**Background**

Some people who can't walk far want to go out on grass, gravel and cobbles, and then take their chair home in an ordinary car. Heavy outdoor chairs don't fit in a boot, and light travel chairs stop at the first kerb. We need a folding all-terrain powered wheelchair for one adult, steered with a joystick.

**Goals**

- Carry a rider of up to 150 kg and 5 kg of shopping.
- Drive at 10 km/h on the level, and turn on the spot.
- Climb 12° at walking pace for short stretches and 3° without a time limit, and stay parked on 12°.
- Take a 50 mm kerb with a short run-up.
- Go 20 km on a charge on firm, level ground. The battery must come out for charging indoors.
- Let the backrest recline by at least 25°. Let the armrests adjust by at least 50 mm in the width between them and 30 mm in height.
- Fold by hand, without tools, to at most 950 mm long, 700 mm wide and 600 mm high.
- Weigh no more than 37.4 kg with the battery.

**Constraints**

- In use, at most 1,300 mm long in any backrest position and 700 mm wide.
- 24 V supply and 500 W rated motor power in all.
- Protection to IP44. The chair is left out in rain and splashed from below.
- EN 12184 applies.
- Volume is 3,000 chairs a year.
- The maker builds mobility aids. The volume pays for dedicated tools, but assembly is by hand on benches with simple jigs, so nothing may need loose small parts to be held in line while a unit is closed.

---

**Loads**

I take the laden chair as 200 kg, or 1,962 N, with about two thirds on the rear wheels when the rider sits well back: 654 N on each rear wheel and 327 N on each front wheel.

- On 12°: 1,962 × sin 12° = 408 N, plus about 38 N of rolling drag. On two wheels of 152.5 mm radius that is 34 N·m each.
- On 3°: 142 N, or 11 N·m each.
- Parked on 12°: 31 N·m each.

**1. Two driven rear wheels, and front wheels that roll sideways**

Driving the rear wheels at different speeds turns the chair on the spot, if the front can move sideways. Castors are the usual answer. A 305 mm castor with 40 mm of trail sweeps about 190 mm round its pivot; at a track of 566 mm this leaves under 190 mm between them for two feet. A 200 mm castor fits, but at a 50 mm kerb it needs 1.73 times its load as push, against 1.10 for a 305 mm wheel.

So each front wheel is a 305 mm ring of six large and six small free rollers, with the small rollers' ends nested in the large ones. It never swivels.

**2. A fold that shortens the wheelbase**

The open wheelbase is 672 mm, so the wheels alone span 977 mm. A frame that folds sideways keeps that length and misses 950 mm. This frame folds lengthwise:

- The backrest's brackets turn 138.5° on the front frame.
- A 115 mm link swings the rear legs 91° forward under the seat, which brings the axles to 336 mm apart.
- Two links and the tilt of the front frame lower the seat's front pivot by about 215 mm.

All of it has one freedom, so with the armrests swung up and the latch lifted, one push on the backrest folds the chair.

**3. Weight holds it open**

The rider's weight turns brackets and legs towards open, onto hard stops.

- Each leg carries a hardened 16 mm pin, 34 mm from its pivot, which lands in the beam's heel. At rest it takes 654 × 112 / 34 = 2.2 kN. Braking at 40.5 N·m adds 266 × 410 / 34 = 3.2 kN.
- Each lock plate lands on a 12 mm pin in the beam.
- Full drive torque pushes a leg the other way. The fold link then takes (266 × 410 − 654 × 112) / 30 = 1.2 kN, and the rider's weight and the latch hold it.

The latch is two sprung pawls on one bar, which drop into notches in the seat plates, open and folded. A paddle under the rear of the seat lifts both.

**4. Cast side frames**

Each beam joins bores for fold, leg, suspension, strut and footrest. In welded tube each would need its own boss, pulled out of line by the weld. A die casting in aluminium A380 with 3.5 mm walls holds them all and is finished in one jig. Brackets, legs, swing arms, footrest and backrest follow the same rule. Thin, highly loaded pieces such as lock plates, seat plates and fold links are laser-cut steel.

**5. Geared drives**

| At each wheel | Needed | Given |
|---|---|---|
| 3°, continuous | 11 N·m | 12.6 N·m |
| 12°, short | 34 N·m | 40.5 N·m, up to 5 km/h |
| Parked on 12° | 31 N·m | 50 N·m |
| Speed | 10 km/h | 191 rpm = 11.0 km/h |

A 250 W motor of 70 mm diameter gives 0.54 N·m rated and 1.9 N·m peak. A winding for just 174 rpm at the wheel, or 10.0 km/h, would give about a tenth more torque, but have nothing in hand for a flattened tyre or a low battery. Direct drive at that diameter would need over 20 times its 0.4 kg of iron, copper and magnets. Two planetary stages of 18, 27 and 72 teeth give 5 × 5 = 25 to 1, and both run in one ring gear. A spring-applied 2 N·m brake on the rotor gives 50 N·m at the wheel. A lever frees it for pushing.

The double-row 3203 bearing has its middle 8 mm from the tyre's centre plane, so upright load hardly tilts it. Headed pins keep the planets on their carriers, so each stage goes in as one unit.

**6. Front suspension**

A swing arm gives each front wheel 29.5 mm of travel for 14.7 mm at the strut. The 63 N/mm spring, preloaded by 3 mm, settles about halfway under 327 N. A rubber buffer ends the stroke.

**7. Rider's adjustments**

- Index plungers lock the backrest in four positions, 12 to 42° behind upright.
- Each armrest slides 30 mm inward, which takes the gap from 510 to 450 mm, and slides 40 mm along a sloping guide, which raises it by about 38 mm.
- In use, each arm rests on a lug of its bracket. Disc springs give its hinge friction.

**8. Power, wiring and stop**

The 25.2 V, 20 Ah pack stands in a dock on the cross member and lifts out under the open seat. The charger isn't in the model yet. It must come with two leads, one for the charging socket on the left armrest and one with the dock's connector. One board drives both motors from a gasketed cast tray below. Its motor, brake and arm leads plug in from outside.

The arm looms are 5 mm leads that run up the legs, through the bracket hubs close to the fold axis, and inside the arms. The power key has its own wire to a latch that opens both motor relays and closes both brakes without a processor.

**Making**

- Die casting, with bores machined afterwards: frame, drive cases, rims, arms, backrest, footrest.
- Injection moulding: covers, mudguards, pods, battery case, roller cores. Treads are moulded over the cores.
- Laser cutting: plates, pawls, fold links, seat pan.
- Turning: shafts, pins, hubs and gear blanks. Suns and planets are hobbed and case-hardened; ring gears are broached.
- Metal injection moulding: the 12 roller forks, whose shape would take long milling.
- Bending and welding: seat frame.
- Bought: motors, brakes, bearings, bushes, tyres, cells, joystick, plungers, plugs, belt, basket.

**Assembly**

1. Press in the bushes, then join the beams with two cross tubes, with the seat links on the upper one.
2. Fit latch, legs, fold links, cross member and brackets.
3. Bolt on the drives, four M6 screws each, then their brakes and the rear wheels.
4. Fit swing arms, struts and roller wheels, then the footrest. A spacer between each roller's inner rings takes the force of pressing in its pin. Two collars near its ends rest in the roller's core until the pin lifts them clear, and the hub's spacer waits for its axle in the same way. The spacers hang at most 0.5 mm low, and the tips of pin and axle are at least 0.7 mm smaller all round than the spacers' bores. A jig guides the two halves of each ring together.
5. Fit seat, backrest and arms, and draw the looms through.
6. Add dock, sealed controller and battery.

For service, three screws free a rear wheel's cap, and three more the wheel. With the footrest folded up, one screw frees a front wheel.

**Check**

- Rider 150 kg and 5 kg of shopping: missed so far, and still to be tested. The fork of the beam at the heel is the weak spot, at an estimated 144 MPa under braking against a yield of 160. A key stop, at 50 N·m, makes it 144 × 6.2 / 5.4 = 165. A rear wheel that rolls up the 50 mm kerb undriven puts 720 × 360 / 34 = 7.6 kN on the pin, or about 203 MPa, before any blow. So the fork needs thicker walls and ribs, worked out for this load and for fatigue with a casting's usual margin. They add weight.
- 10 km/h: to be tested. The gearing gives 11.0 km/h and the controller holds the chair to 10, so 10% is in hand for a flattened tyre or a low battery.
- Turning on the spot: met on firm ground. With one drive forward and one back, 2 × 266 × 286 / 672 = 226 N pushes the front wheels sideways, a third of their load, and they roll. Grass and gravel are to be tested.
- 3° continuous: met on rated torque. Whether the closed housings shed the motors' heat has to be worked out and tested. Parking on 12°: met on brake torque. Grip is to be tested nose down, where the rear tyres carry only about 40% of the weight, and across the slope, where the front rollers leave all the side force to them.
- 12° climb: met on torque, and where the slope starts abruptly. The anti-tip wheels hang 55 mm above the floor, clear of this slope (194 × tan 12° = 41 mm) and of the kerb below with 5 mm for the tyres' give. At 29 mm they would touch at about 9°. They are 30 mm across, since wheels of 48 mm would lift the folded chair off its braked wheels. They catch the chair only at about 18°, so tipping back uphill, reclined, must be worked out from the laden centre of gravity, then tested.
- 50 mm kerb: to be tested. It needs the run-up, since the drives push 531 N, and the front wheels ask for at least 720 N. Each rear wheel then needs 654 N × 113 mm = 74 N·m, against 40.5. Speed must supply the rest: lifting the rear takes 1,308 × 0.05 = 65 J, and at 5 km/h the chair carries 193 J, less what the blow takes. If that falls short, the drives need more torque. Coming down, the anti-tip wheels pass 5 mm above the kerb, less what the tyres give, so it must be tested with a rider that they clear it as the chair drops. Hung lower, they would catch the chair earlier when it tips, but could land on the kerb and leave the braked wheels hanging in the air.
- 20 km: to be tested. 39 N over 20 km is 217 Wh, from a 504 Wh pack.
- Battery out for charging: the pack lifts out, but charging it indoors isn't shown until the charger is added. As the only charging socket stays behind on the left armrest, the charger's second lead must plug straight into the pack.
- Recline 30°, armrest gap 60 mm, armrest height 38 mm: met.
- Folded about 860 × 634 × 495 mm: met. The push that folding takes is to be tested.
- In use 1,160 mm long fully reclined, 634 mm wide: met.
- 24 V, two motors of 250 W: met.
- 37.4 kg: missed. The pieces add up to an estimated 42.5 kg; lifting out the battery takes off about 3 kg. No cheap change saves 5.1 kg. Will the buyer take the chair at 42.5 kg plus what the thicker fork adds?
- IP44 and EN 12184: to be tested. First the left pod needs a gasket like the right one's, and the motor leads need seals in place of slit grommets.
- 3,000 chairs a year: not shown. Tool costs and bench time per chair are still to be worked out.
- No loose parts to hold in line: met. In the front wheels, plain spacers between the bearings, in the rollers and in the hub, would need a guide pin, so each has collars, which the pin or axle lifts clear of the turning bore. The bearings' shims come bonded to their inner rings. Each ring closes as two halves over two roller pins, in a jig.

**Weak heel**

The model that follows doesn't have the thicker fork yet, and that holds up its release.

design.py (build123d, millimetres) builds the pieces and their assembly, and ends with product, the parts list, where each made piece names the folder of its shop programs. Its other words: bodies: what moves as one, the first standing still; joins: how the copies of a body hold; joints: a tree, each at 0 in the pose drawn; stops: copies that meet at the end of a range; loops: pins that close a linkage; couples: gears, screws, belts and cables; rolls: how it runs on the floor; springs: their two ends; cables: drawn only; order: each copy with the way it comes from, and how far; show: about six seconds of the product at work; along: threaded on before the wire is fixed; bends: pressed aside as the other moves; carries: the load of its use; yearly: how many are made in a year; spec: the ratings, loads, sizes and flows of such a product; drives: what moves each axis; tools: tool points with their payload. Part 1 of 5:

FILE: design.py
"""Folding all-terrain power chair, drawn folded: x to the rider's right, y forward, z up.

Frame pieces are drawn in the side view of the open chair: x forward from the rear axle, y up from the floor,
z outward from the centre plane. Sizes named _W are such distances from the centre plane.
An outline runs anticlockwise through corners (x, y, radius) and round Discs.
"""
import functools
import math
from bisect import bisect
from collections import defaultdict, namedtuple
from contextlib import contextmanager
from itertools import accumulate

from build123d import *


Disc = namedtuple("Disc", "x y r")
Bore = namedtuple("Bore", "kind d at way depth")
PITCH = {3: 0.5, 4: 0.7, 5: 0.8, 6: 1, 8: 1.25, 10: 1.5}
FINE = {10: 1, 16: 1.5}  # pitches of the index plungers' threads
ORIGIN, UP, DOWN = Vector(), Vector(0, 0, 1), Vector(0, 0, -1)


def polar(r, angle):
    return Vector(r * math.cos(math.radians(angle)), r * math.sin(math.radians(angle)))


def heading(v):
    return math.degrees(math.atan2(v.Y, v.X))


def lift(spot, z):
    return Vector(*tuple(spot)[:2], z)


def disc(centre, r):
    return Disc(*tuple(centre)[:2], r)


def ring_of(r, count, start=0):
    return [polar(r, start + 360 * k / count) for k in range(count)]


def both_sides(half):
    """An outline that is symmetric about the x axis, from its half below it."""
    return [*half, *((x, -y, r) for x, y, r in reversed(half) if y)]


def oblong(x0, x1, half, r):
    return both_sides([(x0, -half, r), (x1, -half, r)])


def holes(kind, d, spots, z0, z1):
    """Holes from z0 to z1, of a kind: drill, ream, tap (blind), through (tapped through), fine (fine thread, through) or sink (countersunk)."""
    return [Bore(kind, d, lift(p, z0), UP if z1 > z0 else DOWN, abs(z1 - z0)) for p in spots]


def swung(about, angle):
    return Pos(about) * Rot(0, 0, angle) * Pos(-about)


def carried(place, point):
    return (place * Pos(point)).position


def meet(a, ra, b, rb):
    """The point ra from a and rb from b, to the right of the line from a to b."""
    span = (b - a).length
    return a + polar(ra, heading(b - a) - math.degrees(math.acos((span**2 + ra**2 - rb**2) / (2 * span * ra))))


# ---- Fits
PLAY = 0.2  # along a pivot
TIGHT = 0.04  # a knurled seat, before it is knurled
RING_TIGHT = 0.01  # a bearing ring that is pressed on or in
BOND = 0.03  # the seat of a stop pin, for its retaining compound
SLIP = 0.04  # a turned shaft in a reamed or bored hole
SOFT_TIGHT = 0.4  # a side, on a rubber cap or plug
COLLAR = 1  # flange of a plain bush
WALL = 3.5  # frame castings
SKIN = 2.2  # moulded covers
GROMMET_D, MOTOR_GROMMET_D = 10, 12
LOOM, MOTOR_CABLE, SUPPLY_LEAD = 5, 9, 5  # six cores of 0.5 mm2; 3 x 2.5 mm2 with six thin cores; one core of 6 mm2
Connector = namedtuple("Connector", "name hole flange plug long poles")  # the socket's hole and flange, the plug's body
SUPPLY_PLUG, MOTOR_PLUG = Connector("Supply", 16, 20, 18, 16, "2 x 60 A"), Connector("Motor", 16, 20, 18, 26, "3 x 50 A and 6 x 2 A")
LOOM_PLUG, BRAKE_PLUG = Connector("Loom", 10, 12.4, 9, 16, "6 x 4 A"), Connector("Brake", 10, 12.4, 9, 16, "4 x 2 A")  # these pass the holes of the grommets
SOCKET_HIGH = 3
# Pressed pins also get retaining compound, and screws into metal medium threadlocker

# ---- Axes, in the side view of the open chair
WHEEL_R = 152.5
WHEELBASE = 672
REAR_AXLE = Vector(0, WHEEL_R)
FRONT_AXLE = Vector(WHEELBASE, WHEEL_R)
FOLD_PIVOT = Vector(182, 512)  # bracket and armrest arm on the beam's horn
LEG_PIVOT = Vector(112, 410)
SEAT_PIVOT = Vector(144, 508)
BACK_PIVOT = Vector(112, 545)
LINK_TOP = FOLD_PIVOT + polar(30, -127)  # the fold link crosses from the bracket to the leg
LINK_FOOT = LEG_PIVOT + polar(39.6, -56)
UPPER_TUBE = Vector(312, 414)
SEAT_FRONT = Vector(384, 482)
SEAT_SLOPE = 4.5
BAR = FOLD_PIVOT + polar(66, -73)
SWING_PIVOT = Vector(524, 223)
STRUT_TOP = Vector(561, 298)
STRUT_FOOT = Vector(630, 203)
FOOT_PIVOT = Vector(550, 146)
LOWER_TUBE = Vector(516, 172)

# ---- Ranges
FOLD = 138.5  # the brackets on the front frame, from open to folded
BACK_FOLD = 112  # the brackets against the floor
RECLINE_STEP, RECLINE_HOLES = 10, (-1, 0, 1, 2)
LATCH_LIFT = 9
ARM_SET, ARM_RANGE = 95, (-88, 12)
REST_SLIDE, REST_RISE = 30, 40
BUMP = 11
FOOT_FLIP = round(2 * heading(Vector(LOWER_TUBE.Y - FOOT_PIVOT.Y, FOOT_PIVOT.X - LOWER_TUBE.X)), 1)  # from under the lower tube to its front
STICK_TILT = 18

# ---- The fold, worked out: where each link lies with all four wheels on the floor
TIPPED = swung(FOLD_PIVOT, -FOLD)
FOLD_LINK = (LINK_TOP - LINK_FOOT).length
SEAT_LINK = (SEAT_FRONT - UPPER_TUBE).length
LEG_LENGTH, LEG_LEAN = (LEG_PIVOT - REAR_AXLE).length, heading(LEG_PIVOT - REAR_AXLE) - 90
foot_folded = meet(LEG_PIVOT, (LINK_FOOT - LEG_PIVOT).length, carried(TIPPED, LINK_TOP), FOLD_LINK)
seat_folded = meet(UPPER_TUBE, SEAT_LINK, carried(TIPPED, SEAT_PIVOT), (SEAT_FRONT - SEAT_PIVOT).length)
LEG_SWING = heading(foot_folded - LEG_PIVOT) - heading(LINK_FOOT - LEG_PIVOT)
axle_folded = carried(swung(LEG_PIVOT, LEG_SWING), REAR_AXLE)
FRONT_TILT = -heading(FRONT_AXLE - axle_folded)
SEAT_TURN = heading(seat_folded - carried(TIPPED, SEAT_PIVOT)) - heading(SEAT_FRONT - SEAT_PIVOT)
LEG_OPEN = Pos(REAR_AXLE) * Rot(0, 0, LEG_LEAN)  # the rear frame's pieces are drawn from the axle, y up the leg
SEAT_OPEN = Pos(SEAT_FRONT) * Rot(0, 0, SEAT_SLOPE)  # the seat's from its front pivot, x along the seat

SIDE = Location(Plane.YZ)
FLAT = Rot(-90, 0, 0)  # lays a piece that is drawn from above (x forward, z up) into a side view
FRONT = SIDE * Pos(REAR_AXLE) * Rot(0, 0, FRONT_TILT) * Pos(-axle_folded)
REAR = FRONT * swung(LEG_PIVOT, LEG_SWING) * LEG_OPEN
BRACKET = FRONT * TIPPED
SEAT = FRONT * Pos(seat_folded) * Rot(0, 0, SEAT_TURN) * Pos(-SEAT_FRONT)
BACK = BRACKET * Pos(BACK_PIVOT) * Rot(0, 0, BACK_FOLD)
ARM = BRACKET * Pos(FOLD_PIVOT) * Rot(0, 0, ARM_SET)

# ---- Front frame
BEAM_W = (210, 226)
LOCK_W = (227, 232)
BRACKET_W = (238, 256)
LEG_W = (238, 250)
TUBE_D, TUBE_BORE = 20, 8  # cross tubes
PIVOT_D, FOLD_PIN_D = 16, 14  # fold, leg and footrest pivots; the fold pin's end, in bracket and arm
STOP_R, STOP_ANGLE, STOP_D = 34, 165, 16  # the leg's pin: open, it lands in the beam's heel and carries the rider, so the fold link runs slack
OPEN_STOP, OPEN_STOP_D = FOLD_PIVOT + polar(58, -53), 12  # the lock plate lands on this pin and carries seat and backrest
HEEL_SEATS = [LEG_PIVOT + polar(STOP_R, STOP_ANGLE + turn) for turn in (0, LEG_SWING)]  # open, folded
HEEL_STOCK, HEEL_CUT = 0.9, (HEEL_SEATS[0] + polar(24, STOP_ANGLE), HEEL_SEATS[0])  # the open seat is milled square
CROTCH = Disc(203, 448, -12)  # the opening bar ends its swing here


def heel(k, reach, less=0):
    """The outer corner of one end of the notch that the stop pin swings in."""
    angle = heading(HEEL_SEATS[k] - LEG_PIVOT)
    return (*tuple(HEEL_SEATS[k] + polar(reach, angle) + polar(STOP_D / 2 - less, angle + (90 if k else -90)))[:2], 3)


BEAM = [disc(LOWER_TUBE, 19), disc(FOOT_PIVOT, 17), (550, 176, 8), (550, 281, 8), disc(STRUT_TOP, 12), (562, 324, 20), (495, 362, 80), (292, 438, 60), (251, 482, 60),
        disc(FOLD_PIVOT, 21), CROTCH, (170, 435, 60), (125, 453, 30), (76, 448, 10), heel(0, 11, HEEL_STOCK), disc(HEEL_SEATS[0], HEEL_STOCK - STOP_D / 2), disc(LEG_PIVOT, 24),
        disc(HEEL_SEATS[1], -STOP_D / 2), heel(1, 10), (160, 361, 20), (190, 372, 60), (250, 384, 100), (500, 326, 70)]
BEAM_RIBS = [((335, 360), (338, 424)), ((372, 352), (388, 404)), ((445, 336), (436, 388)), ((490, 310), (510, 358)), ((495, 262), (552, 262)), ((495, 197), (552, 197))]
BEAM_BRACES = [(LEG_PIVOT, (86, 424)), ((81, 430), (84, 452)), ((86, 427), (116, 454)), (LEG_PIVOT, (140, 450)), (LEG_PIVOT, (140, 360)), (LEG_PIVOT, (215, 421)), ((196, 436), (175, 364)), ((208, 436), (236, 378)),
               ((214, 444), (290, 441)), ((236, 378), (286, 442)), (FOLD_PIVOT, OPEN_STOP), (OPEN_STOP, (248, 484)), ((185, 486.5), (213, 460.5))]  # through the fork
BEAM_TIES = [(FOLD_PIVOT, 3.4, (45, 135, 225)), (STRUT_TOP, 3.4, (76, 240)), (FOOT_PIVOT, 4, (80, 194, 310))]  # bosses to walls
RAIL = (Vector(150, 378), Vector(450, 366))  # the basket's rail, from its ends to its front
RAIL_SECTION, RAIL_BEND = (4, 20), 22
RAIL_LENGTH, RAIL_SLOPE = (RAIL[1] - RAIL[0]).length, heading(RAIL[1] - RAIL[0])
RAIL_BOLTS = (0, 260)
RAIL_SPOTS = [RAIL[0] + polar(along, RAIL_SLOPE) for along in RAIL_BOLTS]
BEAM_COVER_AT = Pos(262, 425) * Rot(0, 0, -22)
BEAM_COVER = [(x, y0, y1, -high, high, 4, 0) for x, y0, y1, high in
              ((-6, -24, 22, 27), (30, -25, 24, 28), (100, -17, 26, 28), (190, -12, 32, 28), (240, -20, 42, 29), (280, -30, 46, 31), (314, -32, 42, 30))]
BEAM_COVER_ENDS = dict(start=(20, "dome"), end=(22, "dome"))
BEAM_POSTS = [Vector(98, 5), Vector(222, 8)]
BEAM_POST_SPOTS = [carried(BEAM_COVER_AT, p) for p in BEAM_POSTS]
BEAM_FLOOR, TUBE_PAD, BEAM_TOWER = BEAM_W[0] + WALL, BEAM_W[0] + 6, LEG_W[0] - COLLAR
BEAM_SEATS = [*holes("ream", PIVOT_D + 2, [FOLD_PIVOT], BEAM_W[1], BEAM_W[0]), *holes("ream", PIVOT_D + 2, [LEG_PIVOT], BEAM_TOWER, BEAM_W[0]), *holes("ream", 14, [SWING_PIVOT], BEAM_W[1], BEAM_W[0]),
              *holes("ream", 10, [STRUT_TOP], BEAM_W[1], BEAM_W[0]), *holes("ream", OPEN_STOP_D + BOND, [OPEN_STOP], BEAM_W[1], BEAM_W[0]),
              *holes("through", 10, [FOOT_PIVOT], BEAM_W[1], BEAM_W[0]), *holes("through", 6, RAIL_SPOTS, BEAM_W[1] - 3, BEAM_W[0])]
BEAM_HOLES = [*BEAM_SEATS, *holes("drill", 10.5, [UPPER_TUBE, LOWER_TUBE], TUBE_PAD, BEAM_W[0]), *holes("drill", 4, BEAM_POST_SPOTS, BEAM_TOWER, BEAM_TOWER - 3)]
TUBE_HOLES = [hole for side in (1, -1) for hole in holes("tap", 10, [ORIGIN], side * BEAM_W[0], side * (BEAM_W[0] - 22))]
HEEL_LEAN, HEEL_SCREWS, HEEL_THICK = 110, (-150, 150), 2
LOWER_TUBE_HOLES = [*TUBE_HOLES, *(Bore("through", 5, Vector(0, TUBE_D / 2, z), Vector(0, -1), 6.5) for z in HEEL_SCREWS)]
HEEL_PLATE = both_sides([(-8, -196, 4), (26, -196, 8), (26, -62, 8), (72, -55, 18)])
HEEL_GRIP = oblong(34, 56, 40, 10)
SEAT_LINK_W, SEAT_LINK_HALF = 170, 7
SEAT_LINK_OUTLINE = [Disc(0, 0, 17), (30, -12, 30), Disc(SEAT_LINK, 0, 10), (30, 12, 30)]
SEAT_LINK_CELLS = [both_sides([(x0, -near, 2), (x1, -far, 2)]) for x0, x1, near, far in ((15, 39.5, 11, 8), (42, 64.5, 8, 7.5), (67, 89.5, 7.5, 7))]
SEAT_LINK_HOLES = [*holes("ream", 23, [ORIGIN], SEAT_LINK_HALF, -SEAT_LINK_HALF), *holes("ream", 10, [(SEAT_LINK, 0)], SEAT_LINK_HALF, -SEAT_LINK_HALF)]
BASKET = [(146, 8, 0), (150, -4, 4), (262, -1, 12), (274, -40, 20), (272, -150, 10), (300, -150, 10), (300, 8, 0)]  # along the rail; open, it hangs 150 deep; folded, the drives push its floor up
BASKET_MESH = 0.8

# ---- Footrest, from its hinge
FOOT_TOP, FOOT_RIM, FOOT_SKIN, FOOT_LUG = 16, -16, 2.8, 208
FOOTREST = both_sides([(-40, -208.8, 8), (14, -208.8, 8), (30, -185, 12), (208, -185, 42), (216, -140, 20), (252, -120, 26)])
FOOT_RIBS = [*(((-40, y), (252, y)) for y in (-120, -40, 40, 120)), ((195, -208), (195, 208))]
FOOT_GIRDERS = [*(((x, -208), (x, 208)) for x in (16, 95, 145)), *((a, b) for side in (1, -1) for a, b in (((-40, side * 150), (95, side * 173)), ((-36, side * 151), (-36, side * 208))))]  # clear of the pivot screws
FOOT_TREADS = [[Disc(x, -150, 2.5), Disc(x, 150, 2.5)] for x in range(55, 190, 25)]
FOOT_HOLES = [Bore("ream", PIVOT_D + 2, Vector(0, side * FOOT_LUG), Vector(0, -side), 10) for side in (1, -1)]

# ---- Brackets, lock plates and latch
BRACKET_SKIN, RING_D, RING_W = 3, 58, 264
BRACKET_OUTLINE = [(92, 522, 12), (128, 492, 30), (146, 464, 30), (190, 433, 25), (227, 433, 10), (236, 460, 20), (227, 505, 80), (239, 569, 9), (190, 572, 80), (110, 570, 20), (85, 546, 14)]
BRACKET_RIBS = [((140, 462), (182, 512)), ((182, 512), (238, 450)), ((172, 440), (230, 505)), ((182, 512), (220, 546)), ((221, 562), (112, 547))]
ARM_STOP_R, ARM_STOP_ANGLE, ARM_STOP_D = 19, 312, 10  # this pin only ends the arm's way up
ARM_STOP, RING_PORT = FOLD_PIVOT + polar(ARM_STOP_R, ARM_STOP_ANGLE), FOLD_PIVOT + polar(18, 168)
PIN_FLOOR, ARM_STOP_W = 251, 239  # where the pins of the fold link and the arm end in the bracket
BRACKET_SEATS = [*holes("tap", 8, [SEAT_PIVOT, BACK_PIVOT], LOCK_W[1], LOCK_W[1] + 14),
                 *holes("ream", 8, [LINK_TOP], BRACKET_W[0], PIN_FLOOR), *holes("ream", ARM_STOP_D + BOND, [ARM_STOP], RING_W, ARM_STOP_W)]
BUMPER_AT, BUMPER_WAY, BUMPER_D = Vector(89.6, 531.5, 247), polar(1, 196), 5  # a rubber button on the bracket's heel
BRACKET_HOLES = [*BRACKET_SEATS, Bore("drill", BUMPER_D, BUMPER_AT + BUMPER_WAY, -BUMPER_WAY, 5), *holes("ream", FOLD_PIN_D, [FOLD_PIVOT], RING_W, LOCK_W[1]), *holes("drill", GROMMET_D, [RING_PORT], RING_W, RING_W - 4)]
LOCK_THICK, LOCK_MID = LOCK_W[1] - LOCK_W[0], sum(LOCK_W) / 2
INDEX_R, INDEX_ANGLE, INDEX_D, RECLINE_STOP_R = 66, 130, 8, 36  # plunger and stop screw about the backrest's hinge
PLUNGER_SPOT, RECLINE_STOP = (BACK_PIVOT + polar(r, BACK_FOLD + INDEX_ANGLE) for r in (INDEX_R, RECLINE_STOP_R))
LATCH_PIN, LOCK_PORT = BAR + Vector(-17, -2), Vector(140, 536)
LOCK_PLATE = [disc(BAR, 12), disc(FOLD_PIVOT + polar(54, -63), 9), disc(FOLD_PIVOT, 17), disc(BACK_PIVOT, 14), disc(PLUNGER_SPOT, 14), (150, 480, 30), (175, 438, 8)]
LOCK_WINDOW = [(100, 488, 4), (134, 491, 4), (122, 522, 5), (110, 523, 4)]
LOCK_CUTS = [(SEAT_PIVOT, 8.2), (BACK_PIVOT, 8.2), (LOCK_PORT, GROMMET_D), (OPEN_STOP, OPEN_STOP_D)]
LOCK_HOLES = [hole for kind, d, spots in (("sink", 5.5, [BAR]), ("ream", FOLD_PIN_D, [FOLD_PIVOT]), ("ream", 8, [LINK_TOP]), ("ream", 5, [LATCH_PIN]), ("fine", 16, [PLUNGER_SPOT]), ("through", 5, [RECLINE_STOP]))
              for hole in holes(kind, d, spots, LOCK_THICK / 2, -LOCK_THICK / 2)]
TIE_D, BAR_D, BAR_BORE = 8, 12, 8.2
TIE_HOLES = [hole for side in (1, -1) for hole in holes("tap", 5, [ORIGIN], side * LOCK_W[0], side * (LOCK_W[0] - 14))]
SEAT_PLATE_W, PAWL_THICK = (200, 205), 4
PAWL_W = sum(SEAT_PLATE_W) / 2
SECTOR_R, NOTCH, NOTCH_DEEP, NOTCH_OPEN = 62, 8, 7, -90  # the pawls lock the brackets to the seat, open and folded
nose = SEAT_PIVOT + polar(SECTOR_R - NOTCH_DEEP, NOTCH_OPEN) - BAR
PAWL = [Disc(0, 0, 10), (-20, 7, 20), (-42, -3, 30), (nose.X + 3.7, -4.5, 0.8), (nose.X + 3.1, nose.Y, 1), (nose.X - 3.3, nose.Y, 1), (nose.X - 4.2, -14, 4),
        (-16, -12.5, 30)]
PADDLE_W, PADDLE_THICK, PADDLE_ANGLE = 152, 2.5, -90  # the hand lever on the opening bar: 9 N at its tip lifts the pawls
PADDLE = both_sides([(-3, -20, 1), (45, -16, 9)])
SPRING_HOOK = Vector(-28, -6)
SPRING_WIRE, SPRING_COIL, SPRING_W = 1.4, 14.4, (206, 225.5)
LINK_THICK, LINK_W = 4, 234.9
FOLD_LINK_OUTLINE = [Disc(0, 0, 11), (32, -4.5, 60), (FOLD_LINK - 32, 2, 40), Disc(FOLD_LINK, 0, 9.5), (FOLD_LINK - 32, 18.5, 50), (32, 12, 60)]  # bowed round the bracket's boss
FOLD_LINK_HOLES = [hole for d, x in ((12, 0), (10, FOLD_LINK)) for hole in holes("ream", d, [(x, 0)], LINK_THICK / 2, -LINK_THICK / 2)]

# ---- Rear frame, from the axle
LEG_TOP = Vector(0, LEG_LENGTH)
LEG_EYE = carried(LEG_OPEN.inverse(), LINK_FOOT)
LEG_STOP = LEG_TOP + polar(STOP_R, STOP_ANGLE - LEG_LEAN)
DRIVE_SQUARE, LEG_BORE = 37, 88.6
DRIVE_BOLTS = [Vector(x * DRIVE_SQUARE, y * DRIVE_SQUARE) for x, y in ((1, -1), (1, 1), (-1, 1), (-1, -1))]
TIP_BOLTS = [Vector(-62, -26), Vector(-20, -65)]
HORN_BOLT = Vector(-17, 301)
MEMBER = (-48, 14, 50, 80)  # the extruded cross member's section
MEMBER_BOLTS, SCREW_PORT = [Vector(-37, 65), Vector(3, 65)], 6.8
LEG_POSTS = [Vector(-8, 190), Vector(-22, 240)]
REAR_GUARD_SCREWS = [Vector(-6, 108), Vector(-24, 144)]
LEG_HEAD = [(32, 228, 60), disc(LEG_EYE, 12), (25, 294, 30), Disc(6, 309, 14), (-26, 312, 20), disc(LEG_STOP, 15), (-43, 225, 100)]
LEG = [disc(TIP_BOLTS[0], 12), disc(TIP_BOLTS[1], 12), disc(DRIVE_BOLTS[0], 15), disc(DRIVE_BOLTS[1], 15), (29, 92, 50), *LEG_HEAD, (-45, 120, 100), (-55, 60, 60)]
LEG_COVER = [(-44, 171, 9), (30.6, 171, 9), *LEG_HEAD]
LEG_COVER_HIGH = 10
LEG_RIBS = [((-56, 86), (32, 86)), ((-48, 124), (33, 124)), ((-46, 168), (34, 168)), ((-46, 215), (35, 215)), (LEG_TOP, LEG_EYE), (LEG_TOP, (8, 324))]
LEG_SPINES = [((-22, 41), (-22, 215)), ((17, 43), (17, 215)), (LEG_TOP, LEG_STOP), (LEG_TOP, (17, 215)), (LEG_STOP, (-33, 215))]  # against side loads, and under the pins
LEG_FLOOR, LEG_BOSS_W, STOP_LONG = LEG_W[0] + WALL, LEG_W[1] + 4, 45
LEG_SEATS = [*holes("ream", PIVOT_D, [LEG_TOP], LEG_BOSS_W, LEG_W[0]), *holes("through", 8, [LEG_EYE], LEG_BOSS_W, LEG_W[0]),
             *holes("through", 6, DRIVE_BOLTS, LEG_W[1], LEG_W[0]), *holes("through", 8, TIP_BOLTS, LEG_W[1], LEG_W[0]),
             *holes("ream", STOP_D + BOND, [LEG_STOP], LEG_BOSS_W, LEG_W[0]), *holes("through", 5, REAR_GUARD_SCREWS, LEG_W[1], LEG_W[0])]
LEG_HOLES = [*LEG_SEATS, *(hole for d, spots in ((8.5, MEMBER_BOLTS), (6.6, [HORN_BOLT]), (4, LEG_POSTS)) for hole in holes("drill", d, spots, LEG_FLOOR, LEG_W[0]))]
STRUT_HALF, OUTRIGGER_W = 4.5, 233.5  # stand horns and anti-tip arms
SMALL_WHEEL_D, TIP_WHEEL_D, SMALL_WHEEL_WIDE = 48, 30, 15
STAND_WHEEL, TIP_WHEEL = Vector(-106, 314), Vector(-145, -153)  # open, the anti-tip wheels hang 55 above the floor
HORN = [disc(LEG_STOP, 14), disc(HORN_BOLT, 9), (-58, 318, 40), disc(STAND_WHEEL, 10), (-70, 289, 40)]
HORN_WINDOWS = [[(-65, 294, 2), (-48, 288, 2), (-36, 303, 2), (-59, 312, 2)], [(-93, 313, 1.5), (-71, 297, 2), (-65, 313, 2)]]
HORN_HOLES = [*holes("ream", STOP_D + BOND, [LEG_STOP], STRUT_HALF, -STRUT_HALF), *holes("through", 6, [HORN_BOLT, STAND_WHEEL], STRUT_HALF, -STRUT_HALF)]
TIP_ARM = [disc(TIP_BOLTS[0], 11), (-102, -103, 80), disc(TIP_WHEEL, 11), (-80, -123, 80), disc(TIP_BOLTS[1], 11), (-40, -44, 30)]
TIP_WINDOWS = [[(-66, -44, 2), (-81, -73, 2), (-36, -65, 2)], [(-81, -80, 2), (-71, -108, 2), (-37, -73, 2)], [(-87, -86, 2), (-101, -110, 2), (-78, -113, 2)], [(-103, -116, 2), (-125, -138, 1.5), (-86, -118, 2)]]
TIP_HOLES = [*holes("drill", 8.5, TIP_BOLTS, STRUT_HALF, -STRUT_HALF), *holes("through", 6, [TIP_WHEEL], STRUT_HALF, -STRUT_HALF)]
MEMBER_MID = (MEMBER[0] + MEMBER[1]) / 2
MEMBER_VOIDS = [[(-29, 55, 1), (-5, 55, 1), (-5, 75, 1), (-29, 75, 1)],
                *([(MEMBER_MID + side * x, 65 + up * y, 1) for x, y in ((14.5, 5.5), (18, 6.6), (24, 6.6), (28.5, 2.5), (28.5, 12.5), (14.5, 12.5))][::side * up] for side in (1, -1) for up in (1, -1))]
MEMBER_OUTLINE = [(MEMBER[0], MEMBER[2], 3), (MEMBER[1], MEMBER[2], 3), (MEMBER[1], MEMBER[3], 3), (MEMBER[0], MEMBER[3], 3)]
DOCK_SCREWS, TRAY_SCREWS, SUPPLY_W = (-62, -20, 62), (-112, 112), 25  # along the cross member
MEMBER_HOLES = [*(hole for side in (1, -1) for hole in holes("tap", 8, MEMBER_BOLTS, side * LEG_W[0], side * (LEG_W[0] - 20))),
                *(Bore("through", 5, Vector(MEMBER_MID, MEMBER[3], w), Vector(0, -1), 5) for w in DOCK_SCREWS),
                *(Bore("through", 5, Vector(MEMBER_MID, MEMBER[2], w), Vector(0, 1), 5) for w in TRAY_SCREWS),
                Bore("drill", 20, Vector(MEMBER_MID, MEMBER[3], SUPPLY_W), Vector(0, -1), 6), Bore("drill", SUPPLY_PLUG.flange + 2, Vector(MEMBER_MID, MEMBER[2]), Vector(0, 1), 6)]
Guard = namedtuple("Guard", "hub r w0 w1 bend start end")
GUARD_WALL = 3
REAR_GUARD = Guard(94, 168, LEG_W[1], 313, 9, 72, 132)

# ---- Drives: a brushless motor, two planetary stages and a brake on the axle
MODULE, SUN, PLANET, RING, PLANETS, BACKLASH = 1, 18, 27, 72, 3, 0.08
STAGE = 1 + RING / SUN
PLANET_R = MODULE * (SUN + PLANET) / 2
PLANET_SPOTS, CARRIER_R = ring_of(PLANET_R, PLANETS), PLANET_R + 7
FACE, CARRIER_THICK, SPIGOT_D, PLANET_PIN = 10, 6, 15, 6
JOURNAL_D, PIN_HEAD, PLANET_RECESS, SUN_NOSE = 8, (12, 1.4), (13, 2), 0.3  # a planet's pin has a head; the suns' ends keep the carrier off the planets
PLANET_BUSH_BORE, PLANET_BUSH_WALL, PLANET_BUSH_CH = JOURNAL_D, 1, 0.6
PLANET_BUSH_OD, PLANET_BUSH_L = PLANET_BUSH_BORE + 2 * PLANET_BUSH_WALL, FACE - PLANET_RECESS[1]
PLANET_W = (224, 241)
CARRIER_W = tuple(w + FACE + 0.5 for w in PLANET_W)
HOUSING_W, FLANGE_W = 172, (LEG_W[1], 256)
TAIL_FLOOR, TAIL_PLAY = 175, 0.02  # the tail bearing floats, on a wave washer
TAIL_BEARING_W, STATOR_W, STATOR_D, STATOR_BORE = TAIL_FLOOR + 1, (191, 205), 70, 51
ROTOR_D, MID_BEARING_W, MID_PLATE_W, RING_GEAR_W, GEAR_CASE_D = 14, 212.5, (219, 223.5), (223.5, 251), 80
OUT_D, OUT_BEARING_W, SEAL_W, HUB_W, SHAFT_END_W = 17 + RING_TIGHT, 269.5, (287, 294), (296, 304), 305
BRAKE_D, BRAKE_W, BRAKE_KEY_W, HUB_KEY_W, LEVER_W = 66, 148, 164, 295.5, 157
BRAKE_SCREWS = ring_of(28, 3)
MOTOR_PORT = Vector(-38.1, 0, 182.5)
DRIVE_FLANGE = [d for p in DRIVE_BOLTS for d in (disc(p, 8), Disc(0, 0, 48))]
MOTOR_BORE = [(GEAR_CASE_D / 2 + 0.5, FLANGE_W[1]), (GEAR_CASE_D / 2, FLANGE_W[1] - 0.5), (GEAR_CASE_D / 2, MID_PLATE_W[0]), (STATOR_D / 2 + 0.025, MID_PLATE_W[0]), (STATOR_D / 2 + 0.025, STATOR_W[0]), (32, STATOR_W[0])]
TAIL_BORE = [(13.5, TAIL_BEARING_W + 8.5), (13 + TAIL_PLAY / 2, TAIL_BEARING_W + 8), (13 + TAIL_PLAY / 2, TAIL_FLOOR), (10, TAIL_FLOOR)]
HOUSING_HOLES = [*holes("drill", 6.6, DRIVE_BOLTS, FLANGE_W[1], FLANGE_W[0]), *holes("through", 4, BRAKE_SCREWS, HOUSING_W, HOUSING_W + 9), Bore("drill", MOTOR_GROMMET_D, MOTOR_PORT - Vector(1, 0), Vector(1, 0), 7)]
COVER_W, CLIP_W, CLIP_GROOVE = 262, OUT_BEARING_W - 1.85, 42.5
COVER_BORE = [(20.5, 258), (20 - RING_TIGHT / 2, 258.5), (20 - RING_TIGHT / 2, SEAL_W[0]), (17.5, SEAL_W[0]), (17.5, SEAL_W[1])]
COVER_SPIGOT = [(GEAR_CASE_D / 2 - 0.6, RING_GEAR_W[1]), (GEAR_CASE_D / 2 - SLIP / 2, RING_GEAR_W[1] + 0.6), (GEAR_CASE_D / 2 - SLIP / 2, FLANGE_W[1]), (GEAR_CASE_D / 2 + 2, FLANGE_W[1])]
COVER_HOLES = holes("drill", 6.6, DRIVE_BOLTS, COVER_W, FLANGE_W[1])
SUN_R = MODULE * (SUN + 2) / 2
ROTOR_SHAFT = [(0, BRAKE_W + 4), (4.5, BRAKE_W + 4), (5 + RING_TIGHT / 2, BRAKE_W + 4.5), (5 + RING_TIGHT / 2, TAIL_BEARING_W + 8), (ROTOR_D / 2 - 0.5, TAIL_BEARING_W + 8), (ROTOR_D / 2 - 0.02, TAIL_BEARING_W + 8.5), (ROTOR_D / 2 - 0.02, MID_BEARING_W),
               (7.5 + RING_TIGHT / 2, MID_BEARING_W + 0.5), (7.5 + RING_TIGHT / 2, MID_BEARING_W + 9), (SUN_R, MID_BEARING_W + 9), (SUN_R, PLANET_W[0] + FACE + SUN_NOSE), (0, PLANET_W[0] + FACE + SUN_NOSE)]
SPIGOT_R = (SPIGOT_D + TIGHT) / 2
SUN_BLANK = [(0, 0), (SPIGOT_R - 0.5, 0), (SPIGOT_R, 0.5), (SPIGOT_R, CARRIER_THICK), (SUN_R, CARRIER_THICK), (SUN_R, CARRIER_THICK + FACE + 0.5 + SUN_NOSE), (0, CARRIER_THICK + FACE + 0.5 + SUN_NOSE)]
MID_PLATE = [(14, MID_PLATE_W[1]), (14, MID_BEARING_W + 9), (16 - RING_TIGHT / 2, MID_BEARING_W + 9), (16 - RING_TIGHT / 2, MID_BEARING_W + 0.5), (16.5, MID_BEARING_W), (20, MID_BEARING_W), (20, MID_PLATE_W[0]),
             (GEAR_CASE_D / 2 - 0.5, MID_PLATE_W[0]), (GEAR_CASE_D / 2 - SLIP / 2, MID_PLATE_W[0] + 0.5), (GEAR_CASE_D / 2 - SLIP / 2, MID_PLATE_W[1])]
RING_BORE = MODULE * (RING - 1.6)
RING_BLANK = [(RING_BORE / 2, RING_GEAR_W[0]), (GEAR_CASE_D / 2 - 0.5, RING_GEAR_W[0]), (GEAR_CASE_D / 2 + 0.03, RING_GEAR_W[0] + 1), (GEAR_CASE_D / 2 + 0.03, RING_GEAR_W[1]), (RING_BORE / 2, RING_GEAR_W[1])]
CARRIER, PLANET_TIP = [disc(p, CARRIER_R - PLANET_R) for p in PLANET_SPOTS], MODULE * (PLANET + 2) / 2
PLANET_BLANK = [(PLANET_RECESS[0] / 2, 0), (PLANET_TIP - 1, 0), (PLANET_TIP, 1), (PLANET_TIP, FACE), (JOURNAL_D / 2 + 1, FACE), (JOURNAL_D / 2 + 1, PLANET_RECESS[1] + 0.4), (JOURNAL_D / 2 + 1.4, PLANET_RECESS[1]),
                (PLANET_RECESS[0] / 2, PLANET_RECESS[1])]  # the chamfer leads its teeth into mesh
neck, shoulder_z, end_r = PLANET_RECESS[1] - PLAY, FACE + 0.5, (PLANET_PIN + 0.03) / 2
PLANET_PIN_SECTION = [(0, neck - PIN_HEAD[1]), (PIN_HEAD[0] / 2, neck - PIN_HEAD[1]), (PIN_HEAD[0] / 2, neck), ((JOURNAL_D - SLIP) / 2, neck), ((JOURNAL_D - SLIP) / 2, shoulder_z), (end_r, shoulder_z),
                      (end_r, shoulder_z + 5.2), (end_r - 0.4, shoulder_z + 5.7), (0, shoulder_z + 5.7)]
CARRIER_HOLES = [*holes("ream", SPIGOT_D, [ORIGIN], CARRIER_THICK / 2, -CARRIER_THICK / 2), *holes("ream", PLANET_PIN, PLANET_SPOTS, CARRIER_THICK / 2, -CARRIER_THICK / 2)]
OUTPUT_SHAFT = [(0, CARRIER_W[1]), (CARRIER_R - 0.5, CARRIER_W[1]), (CARRIER_R, CARRIER_W[1] + 0.5), (CARRIER_R, CARRIER_W[1] + CARRIER_THICK), (11.5, CARRIER_W[1] + CARRIER_THICK), (11.5, OUT_BEARING_W),
                (OUT_D / 2, OUT_BEARING_W), (OUT_D / 2, SHAFT_END_W - 0.7), (OUT_D / 2 - 0.7, SHAFT_END_W), (0, SHAFT_END_W)]
OUTPUT_HOLES = [*holes("tap", 8, [ORIGIN], SHAFT_END_W, SHAFT_END_W - 17), *holes("ream", PLANET_PIN, PLANET_SPOTS, CARRIER_W[1], CARRIER_W[1] + CARRIER_THICK)]  # its flange is the second carrier
ROTOR_KEY, HUB_KEY = (3, 10, 5 - 1.8), (5, 16, OUT_D / 2 - 3)  # width, length, floor of the keyway
HUB_BORE, PILOT_D, WHEEL_SCREWS = OUT_D + 0.03, 32, ring_of(25, 3, 60)
HUB = [(HUB_BORE / 2, SEAL_W[0]), (12, SEAL_W[0]), (12.5, SEAL_W[0] + 1), (12.5, HUB_W[0]), (32, HUB_W[0]), (32, HUB_W[1]), (PILOT_D / 2 - 0.03, HUB_W[1]), (PILOT_D / 2 - 0.03, HUB_W[1] + 3.4), (PILOT_D / 2 - 0.6, HUB_W[1] + 4),
       (12.5, HUB_W[1] + 4), (12.5, SHAFT_END_W + 0.5), (HUB_BORE / 2, SHAFT_END_W + 0.5)]
HUB_KEYWAY = OUT_D / 2 + 2.3
HUB_HOLES = holes("through", 6, WHEEL_SCREWS, HUB_W[1], HUB_W[0])

# ---- Rear wheels: tyre 12 1/2 x 2 1/4 on a 203 rim
TYRE_W, TYRE_WIDE, BEAD_R, RIM_WIDE, RIM_R, KNOBS, KNOB_HIGH = 286, 57, 101.5, 36, 110, 54, 4
RIM_FACE, WEB_W, SPOKES = HUB_W[1] + 5, (291, 294), 7
RIM_RING = ring_of(76, SPOKES, 180 / SPOKES)
RIM_POSTS = [RIM_RING[k] for k in (0, 3, 5)]  # the cap is screwed on from behind
VALVE_W, FLARE = TYRE_W - 0.5, 2
WELL_R, WELL_HALF, BEAD_HALF = 91, 5.5, 8.5  # the drop well: with a bead in it, the far side of the tyre passes over the flange
RIM_HOLES = [*holes("drill", 6.6, WHEEL_SCREWS, RIM_FACE, HUB_W[1]), *holes("drill", 4, RIM_POSTS, WEB_W[1], WEB_W[0]), Bore("drill", 8.5, Vector(WELL_R + 1, 0, VALVE_W), Vector(-1, 0), 7)]
Cap = namedtuple("Cap", "r foot top petals posts seat")
REAR_CAP = Cap(101, TYRE_W + RIM_WIDE / 2 + 3.2, 317, SPOKES, RIM_POSTS, WEB_W[1])

# ---- Front suspension
SWING_W, SWING_HALF = sum(BEAM_W) / 2, 17
SWING_ARM = [disc(SWING_PIVOT, 16), (556, 183, 20), disc(FRONT_AXLE, 15), (652, 180, 12), disc(STRUT_FOOT, 12), (600, 203, 25)]
SWING_SLOT = [(480, 170), (550, 170), (550, 187), (550.4, 193, 2), (661.3, 143.8, 1.5), (661.8, 165, 10), (700, 165), (701, 260), (480, 260)]  # its floor stops the arm on the beam's nose
SLOT_HALF, SLOT_DRAFT = 9.35, 1.2  # at the pivot
SWING_CELLS = [[(545, 222, 2), (543, 204, 2), (560, 190, 2), (564, 213, 2)], [(569, 211, 2), (565, 187, 2), (588, 177, 2), (592, 202, 2)], [(597, 200, 2), (593, 175, 2), (622, 163, 2), (616, 197, 2)],
               [(623, 187, 2), (627, 161, 2), (663, 145.5, 2), (659, 168, 2), (644, 182, 2)]]
AXLE_D = 15
SWING_SEATS = [hole for side in (1, -1) for hole in holes("ream", AXLE_D, [FRONT_AXLE], side * SWING_HALF, 0)]
SWING_HOLES = [*holes("ream", AXLE_D, [FRONT_AXLE], SWING_HALF, -SWING_HALF), *holes("ream", 8, [STRUT_FOOT], SWING_HALF, -SWING_HALF), *holes("ream", 12, [SWING_PIVOT], SWING_HALF, -SWING_HALF)]
GUARD_PLATE_W, GUARD_PLATE_THICK = SWING_W + SWING_HALF, 4
TIE_DOWN = Vector(764, 198)
FRONT_GUARD_SCREWS = [polar(48, 98), polar(38, 152)]
GUARD_PLATE = [disc(FRONT_AXLE, 15), disc(TIE_DOWN, 18), (696, 192, 40), disc(FRONT_AXLE + FRONT_GUARD_SCREWS[0], 9), disc(STRUT_FOOT, 10), disc(FRONT_AXLE + FRONT_GUARD_SCREWS[1], 9)]
GUARD_PLATE_HOLES = holes("through", 4, [FRONT_AXLE + p for p in FRONT_GUARD_SCREWS], GUARD_PLATE_THICK / 2, -GUARD_PLATE_THICK / 2)
FRONT_GUARD = Guard(32, 168, GUARD_PLATE_W + GUARD_PLATE_THICK, 301, 34, 89, 180)
STRUT = (STRUT_TOP - STRUT_FOOT).length
STRUT_THREAD, STRUT_ROD_D, STRUT_BORE_END, STRUT_BODY_END = (16, 1.5, 15, 42), 8, 20, 68
COIL = dict(wire=5, outer=32, active_coils=5, free_length=61, fitted_length=58)  # 63 N/mm
COLLAR_SEAT, COLLAR_D = 35, 34
SPRING_SEAT = COLLAR_SEAT + COIL["fitted_length"]
CLEVIS_THICK, CLEVIS_HALF, CLEVIS_WIDE, CLEVIS_SCREW, CLEVIS_BASE = 2, 9.3, 22, 5.3, SPRING_SEAT + 3
STROKE = STRUT - (STRUT_TOP - carried(swung(SWING_PIVOT, BUMP), STRUT_FOOT)).length
STRUT_BODY = [(0, -9), (7, -9), (8, -8), (8, STRUT_THREAD[2] - 3), (6.9, STRUT_THREAD[2] - 3), (6.9, STRUT_THREAD[2]), (8, STRUT_THREAD[2]), (8, STRUT_THREAD[3] - 1), (7, STRUT_THREAD[3]), (7, STRUT_BODY_END), (0, STRUT_BODY_END)]
STRUT_BORE, STRUT_EYE = holes("ream", STRUT_ROD_D, [ORIGIN], STRUT_BODY_END, STRUT_BORE_END), [Bore("ream", 8, Vector(0, 8), Vector(0, -1), 16)]
STRUT_ROD = [(0, 38), (3.4, 38), (STRUT_ROD_D / 2 - 0.03, 38.6), (STRUT_ROD_D / 2 - 0.03, SPRING_SEAT), (0, SPRING_SEAT)]
STRUT_ROD_HOLES = holes("tap", 5, [ORIGIN], SPRING_SEAT, SPRING_SEAT - 12)
SPRING_COLLAR = [(8, COLLAR_SEAT - 7), (COLLAR_D / 2 - 0.5, COLLAR_SEAT - 7), (COLLAR_D / 2, COLLAR_SEAT - 6.5), (COLLAR_D / 2, COLLAR_SEAT), (10.6, COLLAR_SEAT), (10.6, COLLAR_SEAT + 3), (8, COLLAR_SEAT + 3)]
CLEVIS_HOLES = [Bore("ream", 8, Vector(0, CLEVIS_HALF + CLEVIS_THICK, STRUT), Vector(0, -1), 2 * (CLEVIS_HALF + CLEVIS_THICK))]

# ---- Roller wheels: six large and six small rollers, nested
OMNI_W, PAIRS, OMNI_TURN = 283, 6, 47
Roller = namedtuple("Roller", "axis half ribs seat")  # from the axle; half its length; where its bearings end
LARGE, SMALL = Roller(115.5, 37, 9, 16), Roller(127.5, 35.5, 9, 35.5)
RIB_DEEP, ROLLER_PIN, RING_PROUD = 2.6, 6, 0.4
LARGE_CORE_R, SMALL_CORE_R = (31, 30.4), (13.3, 12.5)  # in the middle, at the ends
CORE_SEAT_R, CORE_BORE_R = 9.46, 8.7  # bored 0.08 tight on a 626, which the fork also shuts in
SPACER_BORE, SPACER_D, SPACER_COLLAR = 6.2, 9, 16.4  # a sleeve between a roller's inner rings takes the force that presses the pin in
FORK_HALF, FORK_EYE, LARGE_PIN, SMALL_PIN = 7, 81, 45, 80
STAR_FACE, STAR_HUB, STAR_SEAT = 13, 19, 10
STAR_BOLTS = ring_of(FORK_EYE, PAIRS, 180 / PAIRS)
STAR_POSTS, STAR_ACCESS = ring_of(41, 3), ring_of(41, 3, 60)  # the cap is screwed on through the inner star
STAR = [corner for p in STAR_BOLTS for corner in (disc(p, 8), (*tuple(polar(68, heading(p) + 180 / PAIRS))[:2], 90))]
STAR_HOLES = [*holes("drill", 6.1, STAR_BOLTS, STAR_FACE, FORK_HALF), *holes("drill", 4, STAR_POSTS, STAR_FACE, STAR_FACE - 3), *holes("drill", 8, STAR_ACCESS, STAR_FACE, STAR_FACE - 3)]
FRONT_CAP = Cap(65, STAR_FACE, 31, PAIRS, STAR_POSTS, STAR_FACE)
AXLE_ENDS = (SWING_W - SWING_HALF + 0.5, OMNI_W + STAR_HUB - 0.5)
AXLE = [(0, AXLE_ENDS[0]), (6.8, AXLE_ENDS[0]), (AXLE_D / 2 - 0.01, AXLE_ENDS[0] + 0.7), (AXLE_D / 2 - 0.01, FRONT_GUARD.w0), (10, FRONT_GUARD.w0), (10, OMNI_W - STAR_HUB), (AXLE_D / 2 - 0.005, OMNI_W - STAR_HUB),
        (AXLE_D / 2 - 0.005, AXLE_ENDS[1] - 0.7), (6.8, AXLE_ENDS[1]), (0, AXLE_ENDS[1])]
AXLE_HOLES = [*holes("tap", 8, [ORIGIN], AXLE_ENDS[0], AXLE_ENDS[0] + 17), *holes("tap", 8, [ORIGIN], AXLE_ENDS[1], AXLE_ENDS[1] - 17)]

# ---- Seat, from its front pivot
SEAT_TUBE, SEAT_WALL, SEAT_BEND, SEAT_ENDS = 22, 3, 70, (-277, 108)
SEAT_HALF = SEAT_PLATE_W[0] - SEAT_TUBE / 2
SEAT_BOLTS = (-156, -116)
SEAT_BOLT_SPOTS = [carried(SEAT_OPEN, Vector(x, 0)) for x in SEAT_BOLTS]
SEAT_TUBE_HOLES = [Bore("drill", d, Vector(x, -SEAT_PLATE_W[0]), Vector(0, 1), SEAT_TUBE + 1) for x, d in ((0, 8.1), *((x, 6.5) for x in SEAT_BOLTS))]
PAN_THICK, PAN = 2.5, oblong(SEAT_ENDS[0] - 2, SEAT_ENDS[1] + 2, SEAT_HALF + 2, SEAT_BEND + 2)
PAN_VENTS = [[Disc(x, y - 24, 14), Disc(x, y + 24, 14)] for x in (-205, -145, -85, -25, 35) for y in (-105, 0, 105)]
PAN_VENTS += [[(x, y + side * SEAT_LINK_W, r) for x, y, r in oblong(-28, 14, 9.5, 3)] for side in (1, -1)]  # the seat links dip into these as the seat goes on
PAN_TOP = SEAT_TUBE / 2 + PAN_THICK
SEAT_HUB_D, SEAT_HUB_BORE, SEAT_HUB_W = 20, 12, (SEAT_PLATE_W[0] - 1, LOCK_W[0] - COLLAR)
SEAT_HUB_HOLES = holes("ream", 14, [ORIGIN], SEAT_HUB_W[1], SEAT_HUB_W[0])
SECTOR = [(*tuple(SEAT_PIVOT + polar(r, a))[:2], 0) for r, a in ((90, 146), (130, 215), (130, 275), (90, 312), (22, 30), (22, 105))]
SEAT_PLATE_TAIL = [disc(SEAT_PIVOT, 22), (168, 464, 0), (214, 464, 20), (228, 460, 12), disc(SEAT_BOLT_SPOTS[1], 10), (215, 490, 60)]
SEAT_PLATE_WINDOW = [(*tuple(SEAT_PIVOT + polar(r, a))[:2], 4) for r, a in ((20, 170), (46, 170), (51, 205), (51, 240), (44, 272), (20, 272), (24, 220))]
CUSHION = [(x, -half, half, low, high, (3, 6), 32) for x, half, low, high in
           ((-325, 186, -2, 72), (-240, 192, -2, 71), (-180, 198, -2, 67), (-100, 199, -2, 61), (16, 208, -2, 53), (131, 200, -2, 50))]
CUSHION_ENDS = dict(start=(68, "dome"), end=(45, "dome"))
WEBBING, BELT_W, BELT_TOP = 1.3, (168, 216), 554
ANCHOR_THICK, ANCHOR_BAR, BELT_SEWN = 2, (25, 35), 79  # from the seat bolt: the anchor's bar, and the end of the webbing that is sewn back round it
ANCHOR = both_sides([(-12, -9, 9), (14, -31, 8), (ANCHOR_BAR[1], -31, 6)])
ANCHOR_SLOT = oblong(ANCHOR_BAR[0] - 4, ANCHOR_BAR[0], 24.5, 0.4)
BELT_TAIL = [(SEAT_BOLT_SPOTS[1].X + 24, BELT_TOP, 0), (88, BELT_TOP, 30), (64, 532, 30), (57, 497, 14), (15, 492, 14), (-4, 436, 0)]  # under the backrest and over the paddle
BELT_DRIFT = [(-24, 186), (2, 178), (24, 160), (50, 166), (90, 168), (150, 192), (300, 192)]  # the middle of the loose end from above, without its folds
BUCKLE = [(136, BELT_TOP - 1, 4), (180, BELT_TOP - 1, 4), (180, BELT_TOP + 19, 7), (136, BELT_TOP + 17, 7)]

# ---- Backrest, from its hinge; its shell and what lies on it are drawn from the rim
RIM_HIGH, BACK_SKIN = 36, 3
BACKREST = [(x, -half, half, -high, high, n, 0) for x, half, high, n in
            ((-8, 254, 61, 2.3), (10, 254, 61, 2.4), (46, 243, 62, 2.7), (81, 232, 62, 3), (166, 221, 60, 3.4), (271, 215, 54, 3.5), (361, 207, 48, 3.5), (416, 192, 44, 3.5), (464, 160, 38, 3.5))]
BACK_ENDS = dict(end=(16, "dome"))
BACK_FOOT, BACK_FOOT_R = 28, 1170  # the hollow of its lower edge
CASE_AT = Pos(86, 0, 120) * Rot(0, 3, 0)
CASE = both_sides([(-7, 0, 1500), (-3, -160, 60), (120, -164, 500), (317, -135, 46), (328, 0, 600)])
CASE_WALL, ZIP_PROUD, ZIP_HALF, LID_HIGH, CASE_HINGE = 4, 4, 5, 28, 105
WELL = [(x + 83, y, r) for x, y, r in CASE]  # the case sits in a well
LEDGE, RIB_TIPS = (32, 36), 21
WELL_WINDOWS = [[(x0, side * y, 14) for x0, y in corners][::side] for side in (1, -1) for corners in (((108, 17), (232, 17), (232, 128), (108, 128)), ((268, 17), (385, 17), (380, 108), (268, 124)))]
CASE_SCREWS = [Vector(125, 0), Vector(372, 0), Vector(250, 112), Vector(250, -112)]
BACK_RIBS = [((x0, side * 150), (x1, side * 236)) for side in (1, -1) for x0, x1 in ((125, 95), (145, 175), (215, 185), (235, 265), (305, 275))]
EAR_SCREWS = [Vector(x, side * 210) for side in (-1, 1) for x in (36, 70)]
HOOK_SPOTS, HOOK_SEAT, HOOK_HIGH, HOOK_FLOOR = [Vector(10, side * 244) for side in (-1, 1)], 29, 14, 5
HANDLE_AT = Pos(345, 0, 46) * Rot(0, -17, 0)
HANDLE_HIGH, HANDLE_SKIN = 22, 2.6
HANDLE = both_sides([(131, 0, 400), (108, -126, 60), (58, -166, 80), (-18, -173, 10), (-18, -195, 10), (78, -193, 100), (140, -142, 90), (165, 0, 420)])
HANDLE_SCREWS = [Vector(x, side * y) for side in (-1, 1) for x, y in ((-6, 183.5), (33, 182))]
HANDLE_SLOTS = [[Disc(x - 4.5, side * y, 4.6), Disc(x + 4.5, side * y, 4.6)] for side in (-1, 1) for x, y in ((13.5, 182), (63, 176))]
HANDLE_RIBS = [((100, y), (170, y * 1.25)) for y in (-96, -48, 0, 48, 96)]
REFLECTOR, REFLECTOR_WIDE, REFLECTOR_THICK = ((125, -126), (145, 0), (125, 126)), 6, 1.5
PEDESTALS = [[(x, y + side * 183, r) for x, y, r in oblong(329, 390, 10, 8)] for side in (-1, 1)]
BACK_SEATS = holes("tap", 6, EAR_SCREWS, RIB_TIPS - 2, RIB_TIPS + 8)
HOOK_HOLES = holes("tap", 5, HOOK_SPOTS, HOOK_SEAT, HOOK_SEAT - 14)
BACK_SPRUE = Vector(250, 0, LEDGE[1])
BACK_HOLES = [Bore("drill", 25, BACK_SPRUE + UP * 30, DOWN, 35), *BACK_SEATS, *HOOK_HOLES, *holes("through", 4, CASE_SCREWS, LEDGE[1], LEDGE[0]),
              *(Bore("tap", 5, carried(HANDLE_AT, p), carried(HANDLE_AT, DOWN) - HANDLE_AT.position, 13) for p in HANDLE_SCREWS)]
EAR_W, EAR_THICK, EAR_TOP, EAR_REACH = LOCK_W[0] - COLLAR, 4, RIM_HIGH + RIB_TIPS - 2, 201
EAR_FLANGE, EAR_SCREW = (29, 78), 6.6
INDEX_HOLES = [polar(INDEX_R, INDEX_ANGLE - RECLINE_STEP * k) for k in RECLINE_HOLES]
EAR_BEND = EAR_TOP - 2 * EAR_THICK
EAR = [Disc(0, 0, 16), (EAR_FLANGE[1], 22, 8), (EAR_FLANGE[1], EAR_BEND, 0), (EAR_FLANGE[0], EAR_BEND, 0), (EAR_FLANGE[0], EAR_BEND - 6, 2.4), (EAR_FLANGE[0] - 5, EAR_BEND - 6, 2.4), (2, 44, 14),
       *(disc(p, 10) for p in INDEX_HOLES[::-1])]
EAR_HOLES = [*holes("ream", 14, [ORIGIN], EAR_W, EAR_W - EAR_THICK), *holes("drill", INDEX_D + 0.1, INDEX_HOLES, EAR_W, EAR_W - EAR_THICK)]
BACK_PAD = both_sides([(40, -150, 16), (108, -158, 14), (112, -226, 14), (166, -221, 300), (271, -215, 300), (361, -207, 200), (416, -192, 120), (466, -156, 36)])  # over the shell's rim, clear of ears and belt
BACK_PAD_PROUD = 14

# ---- Arms, from their pivot, x along the armrest
ARM_W, ARM_SKIN, ARM_HUB_R = (RING_W + COLLAR, 304), 3.2, RING_D / 2
ARM_ROOT, ARM_ROOT_SKIN = 66, 4.8  # thicker from the hub to past the lug
ARM_ROUND, ARM_CAP_W = 20, 300.5  # one radius from head to hub
ARM_HEAD, HEAD_THICK, POST_THICK = (200, 208), 8, 8
POST_TOP, POST_SLOPE, POST_HALF, POST_LONG, POST_W, POST_TAB = Vector(90, ARM_HEAD[0]), 63, 13, 115, (279, 287), 12.5  # the height slide


def on_post(along, aside=0):
    return POST_TOP + polar(along, POST_SLOPE) + polar(aside, POST_SLOPE + 90)


ARM_KNEE = Vector(52, 68)
ARM_LIMB = [Disc(0, 0, ARM_HUB_R), (ARM_KNEE.X, ARM_KNEE.Y, 200), (98, 166, 40), Disc(113, 262, 33), (50, 174, 60), (-6, 70, 200)]  # cut off at the head
ARM_EDGE = heading(ARM_KNEE) + math.degrees(math.asin(ARM_HUB_R / ARM_KNEE.length))


def on_edge(along, out=0):
    """A place by the arm's front edge, from where it leaves the hub."""
    return polar(ARM_HUB_R + out, ARM_EDGE - 90) + polar(along, ARM_EDGE)


LUG_SPAN, LUG_THICK, LUG_W, LUG_DRAFT = (38, 62), 13, ARM_W[0] + 7, math.tan(math.radians(2))  # in use, the arm's front edge lies on this lug of the bracket
ARM_DOWN = Pos(FOLD_PIVOT) * Rot(0, 0, ARM_SET + ARM_RANGE[0])
ARM_LUG = [(*tuple(carried(ARM_DOWN, on_edge(LUG_SPAN[k], out)))[:2], 4) for k, out in ((0, 0), (0, LUG_THICK), (1, LUG_THICK), (1, 0))]
ABOVE_HEAD = [(0, ARM_HEAD[0], 0), (200, ARM_HEAD[0], 0), (200, 320, 0), (0, 320, 0)]
ARM_LID = [(36, 22, 4), (50.6, 68, 200), (97, 166, 40), (112, 193, 4), (60, 193, 4), (50, 174, 60), (-6, 70, 200), (-14, 36, 4)]
POST_GUIDES = (-13, -36, -59, -100)  # ribs along the post
ARM_POSTS = [on_edge(sum(LUG_SPAN) / 2, -17), on_post(POST_GUIDES[1], POST_HALF + 6.5), Vector(12, 86)]
LID_THICK, CAP_SEAT_D, ARM_RECESS = 2, 32, 286
DISC, DISCS, DISC_SPRING, SHIM = (14.2, 28, 1.5), 4, 7, 1  # the friction hinge: bore, outside, thickness; the stack is 8.6 high when free, and its shim is picked to suit
FOLD_PIN_W = (BEAM_W[0] - COLLAR - PLAY, ARM_RECESS + COLLAR + SHIM + DISC_SPRING)
journal, stem = (PIVOT_D - SLIP) / 2, (FOLD_PIN_D - SLIP) / 2
FOLD_PIN = [(0, FOLD_PIN_W[0] - 3.5), (11.4, FOLD_PIN_W[0] - 3.5), (12, FOLD_PIN_W[0] - 2.9), (12, FOLD_PIN_W[0]), (journal, FOLD_PIN_W[0]), (journal, LOCK_W[0]), (stem, LOCK_W[0]),
            (stem, FOLD_PIN_W[1] - 0.5), (stem - 0.5, FOLD_PIN_W[1]), (0, FOLD_PIN_W[1])]  # one pin through beam, lock plate, bracket and arm
FOLD_PIN_HOLES = holes("tap", 8, [ORIGIN], FOLD_PIN_W[1], FOLD_PIN_W[1] - 12)
RISE_SCREW, RISE_FLOOR = -100, POST_W[1] + 4
KNOBS_AT, KNOB_W, ARM_PORT_W = (28, 140), 293, 270
ARM_HOLES = [*holes("ream", FOLD_PIN_D + 2, [ORIGIN], ARM_W[0], ARM_RECESS), *holes("tap", 4, ARM_POSTS, ARM_W[0], ARM_W[0] + 9)]
shoulder_x = POST_HALF / math.sin(math.radians(POST_SLOPE))
POST = [disc(on_post(POST_HALF - POST_LONG), POST_HALF), *((POST_TOP.X + x, ARM_HEAD[0] + y, 0) for x, y in ((shoulder_x, 0), (POST_TAB, 0), (POST_TAB, HEAD_THICK - 1.5), (-POST_TAB, HEAD_THICK - 1.5), (-POST_TAB, 0), (-shoulder_x, 0)))]
POST_HOLES = holes("through", 6, [on_post(RISE_SCREW)], POST_THICK / 2, -POST_THICK / 2)
HEAD = [(19, -301, 9), (149, -301, 9), (149, -256, 9), (19, -256, 9)]  # from above
HEAD_WINDOW = [(38, -291, 5), (66, -289, 5), (66, -268, 5), (38, -266, 5)]

# ---- Armrests and pods, from the arm's head
REST_W, REST_HALF, REST_SEAM, REST_TOP, REST_FLOOR = 286, 31, 19, 38, 3
REST_ENDS = (14, 274)
REST = both_sides([(REST_ENDS[0], -REST_HALF, 27), (REST_ENDS[1], -REST_HALF, 0)])
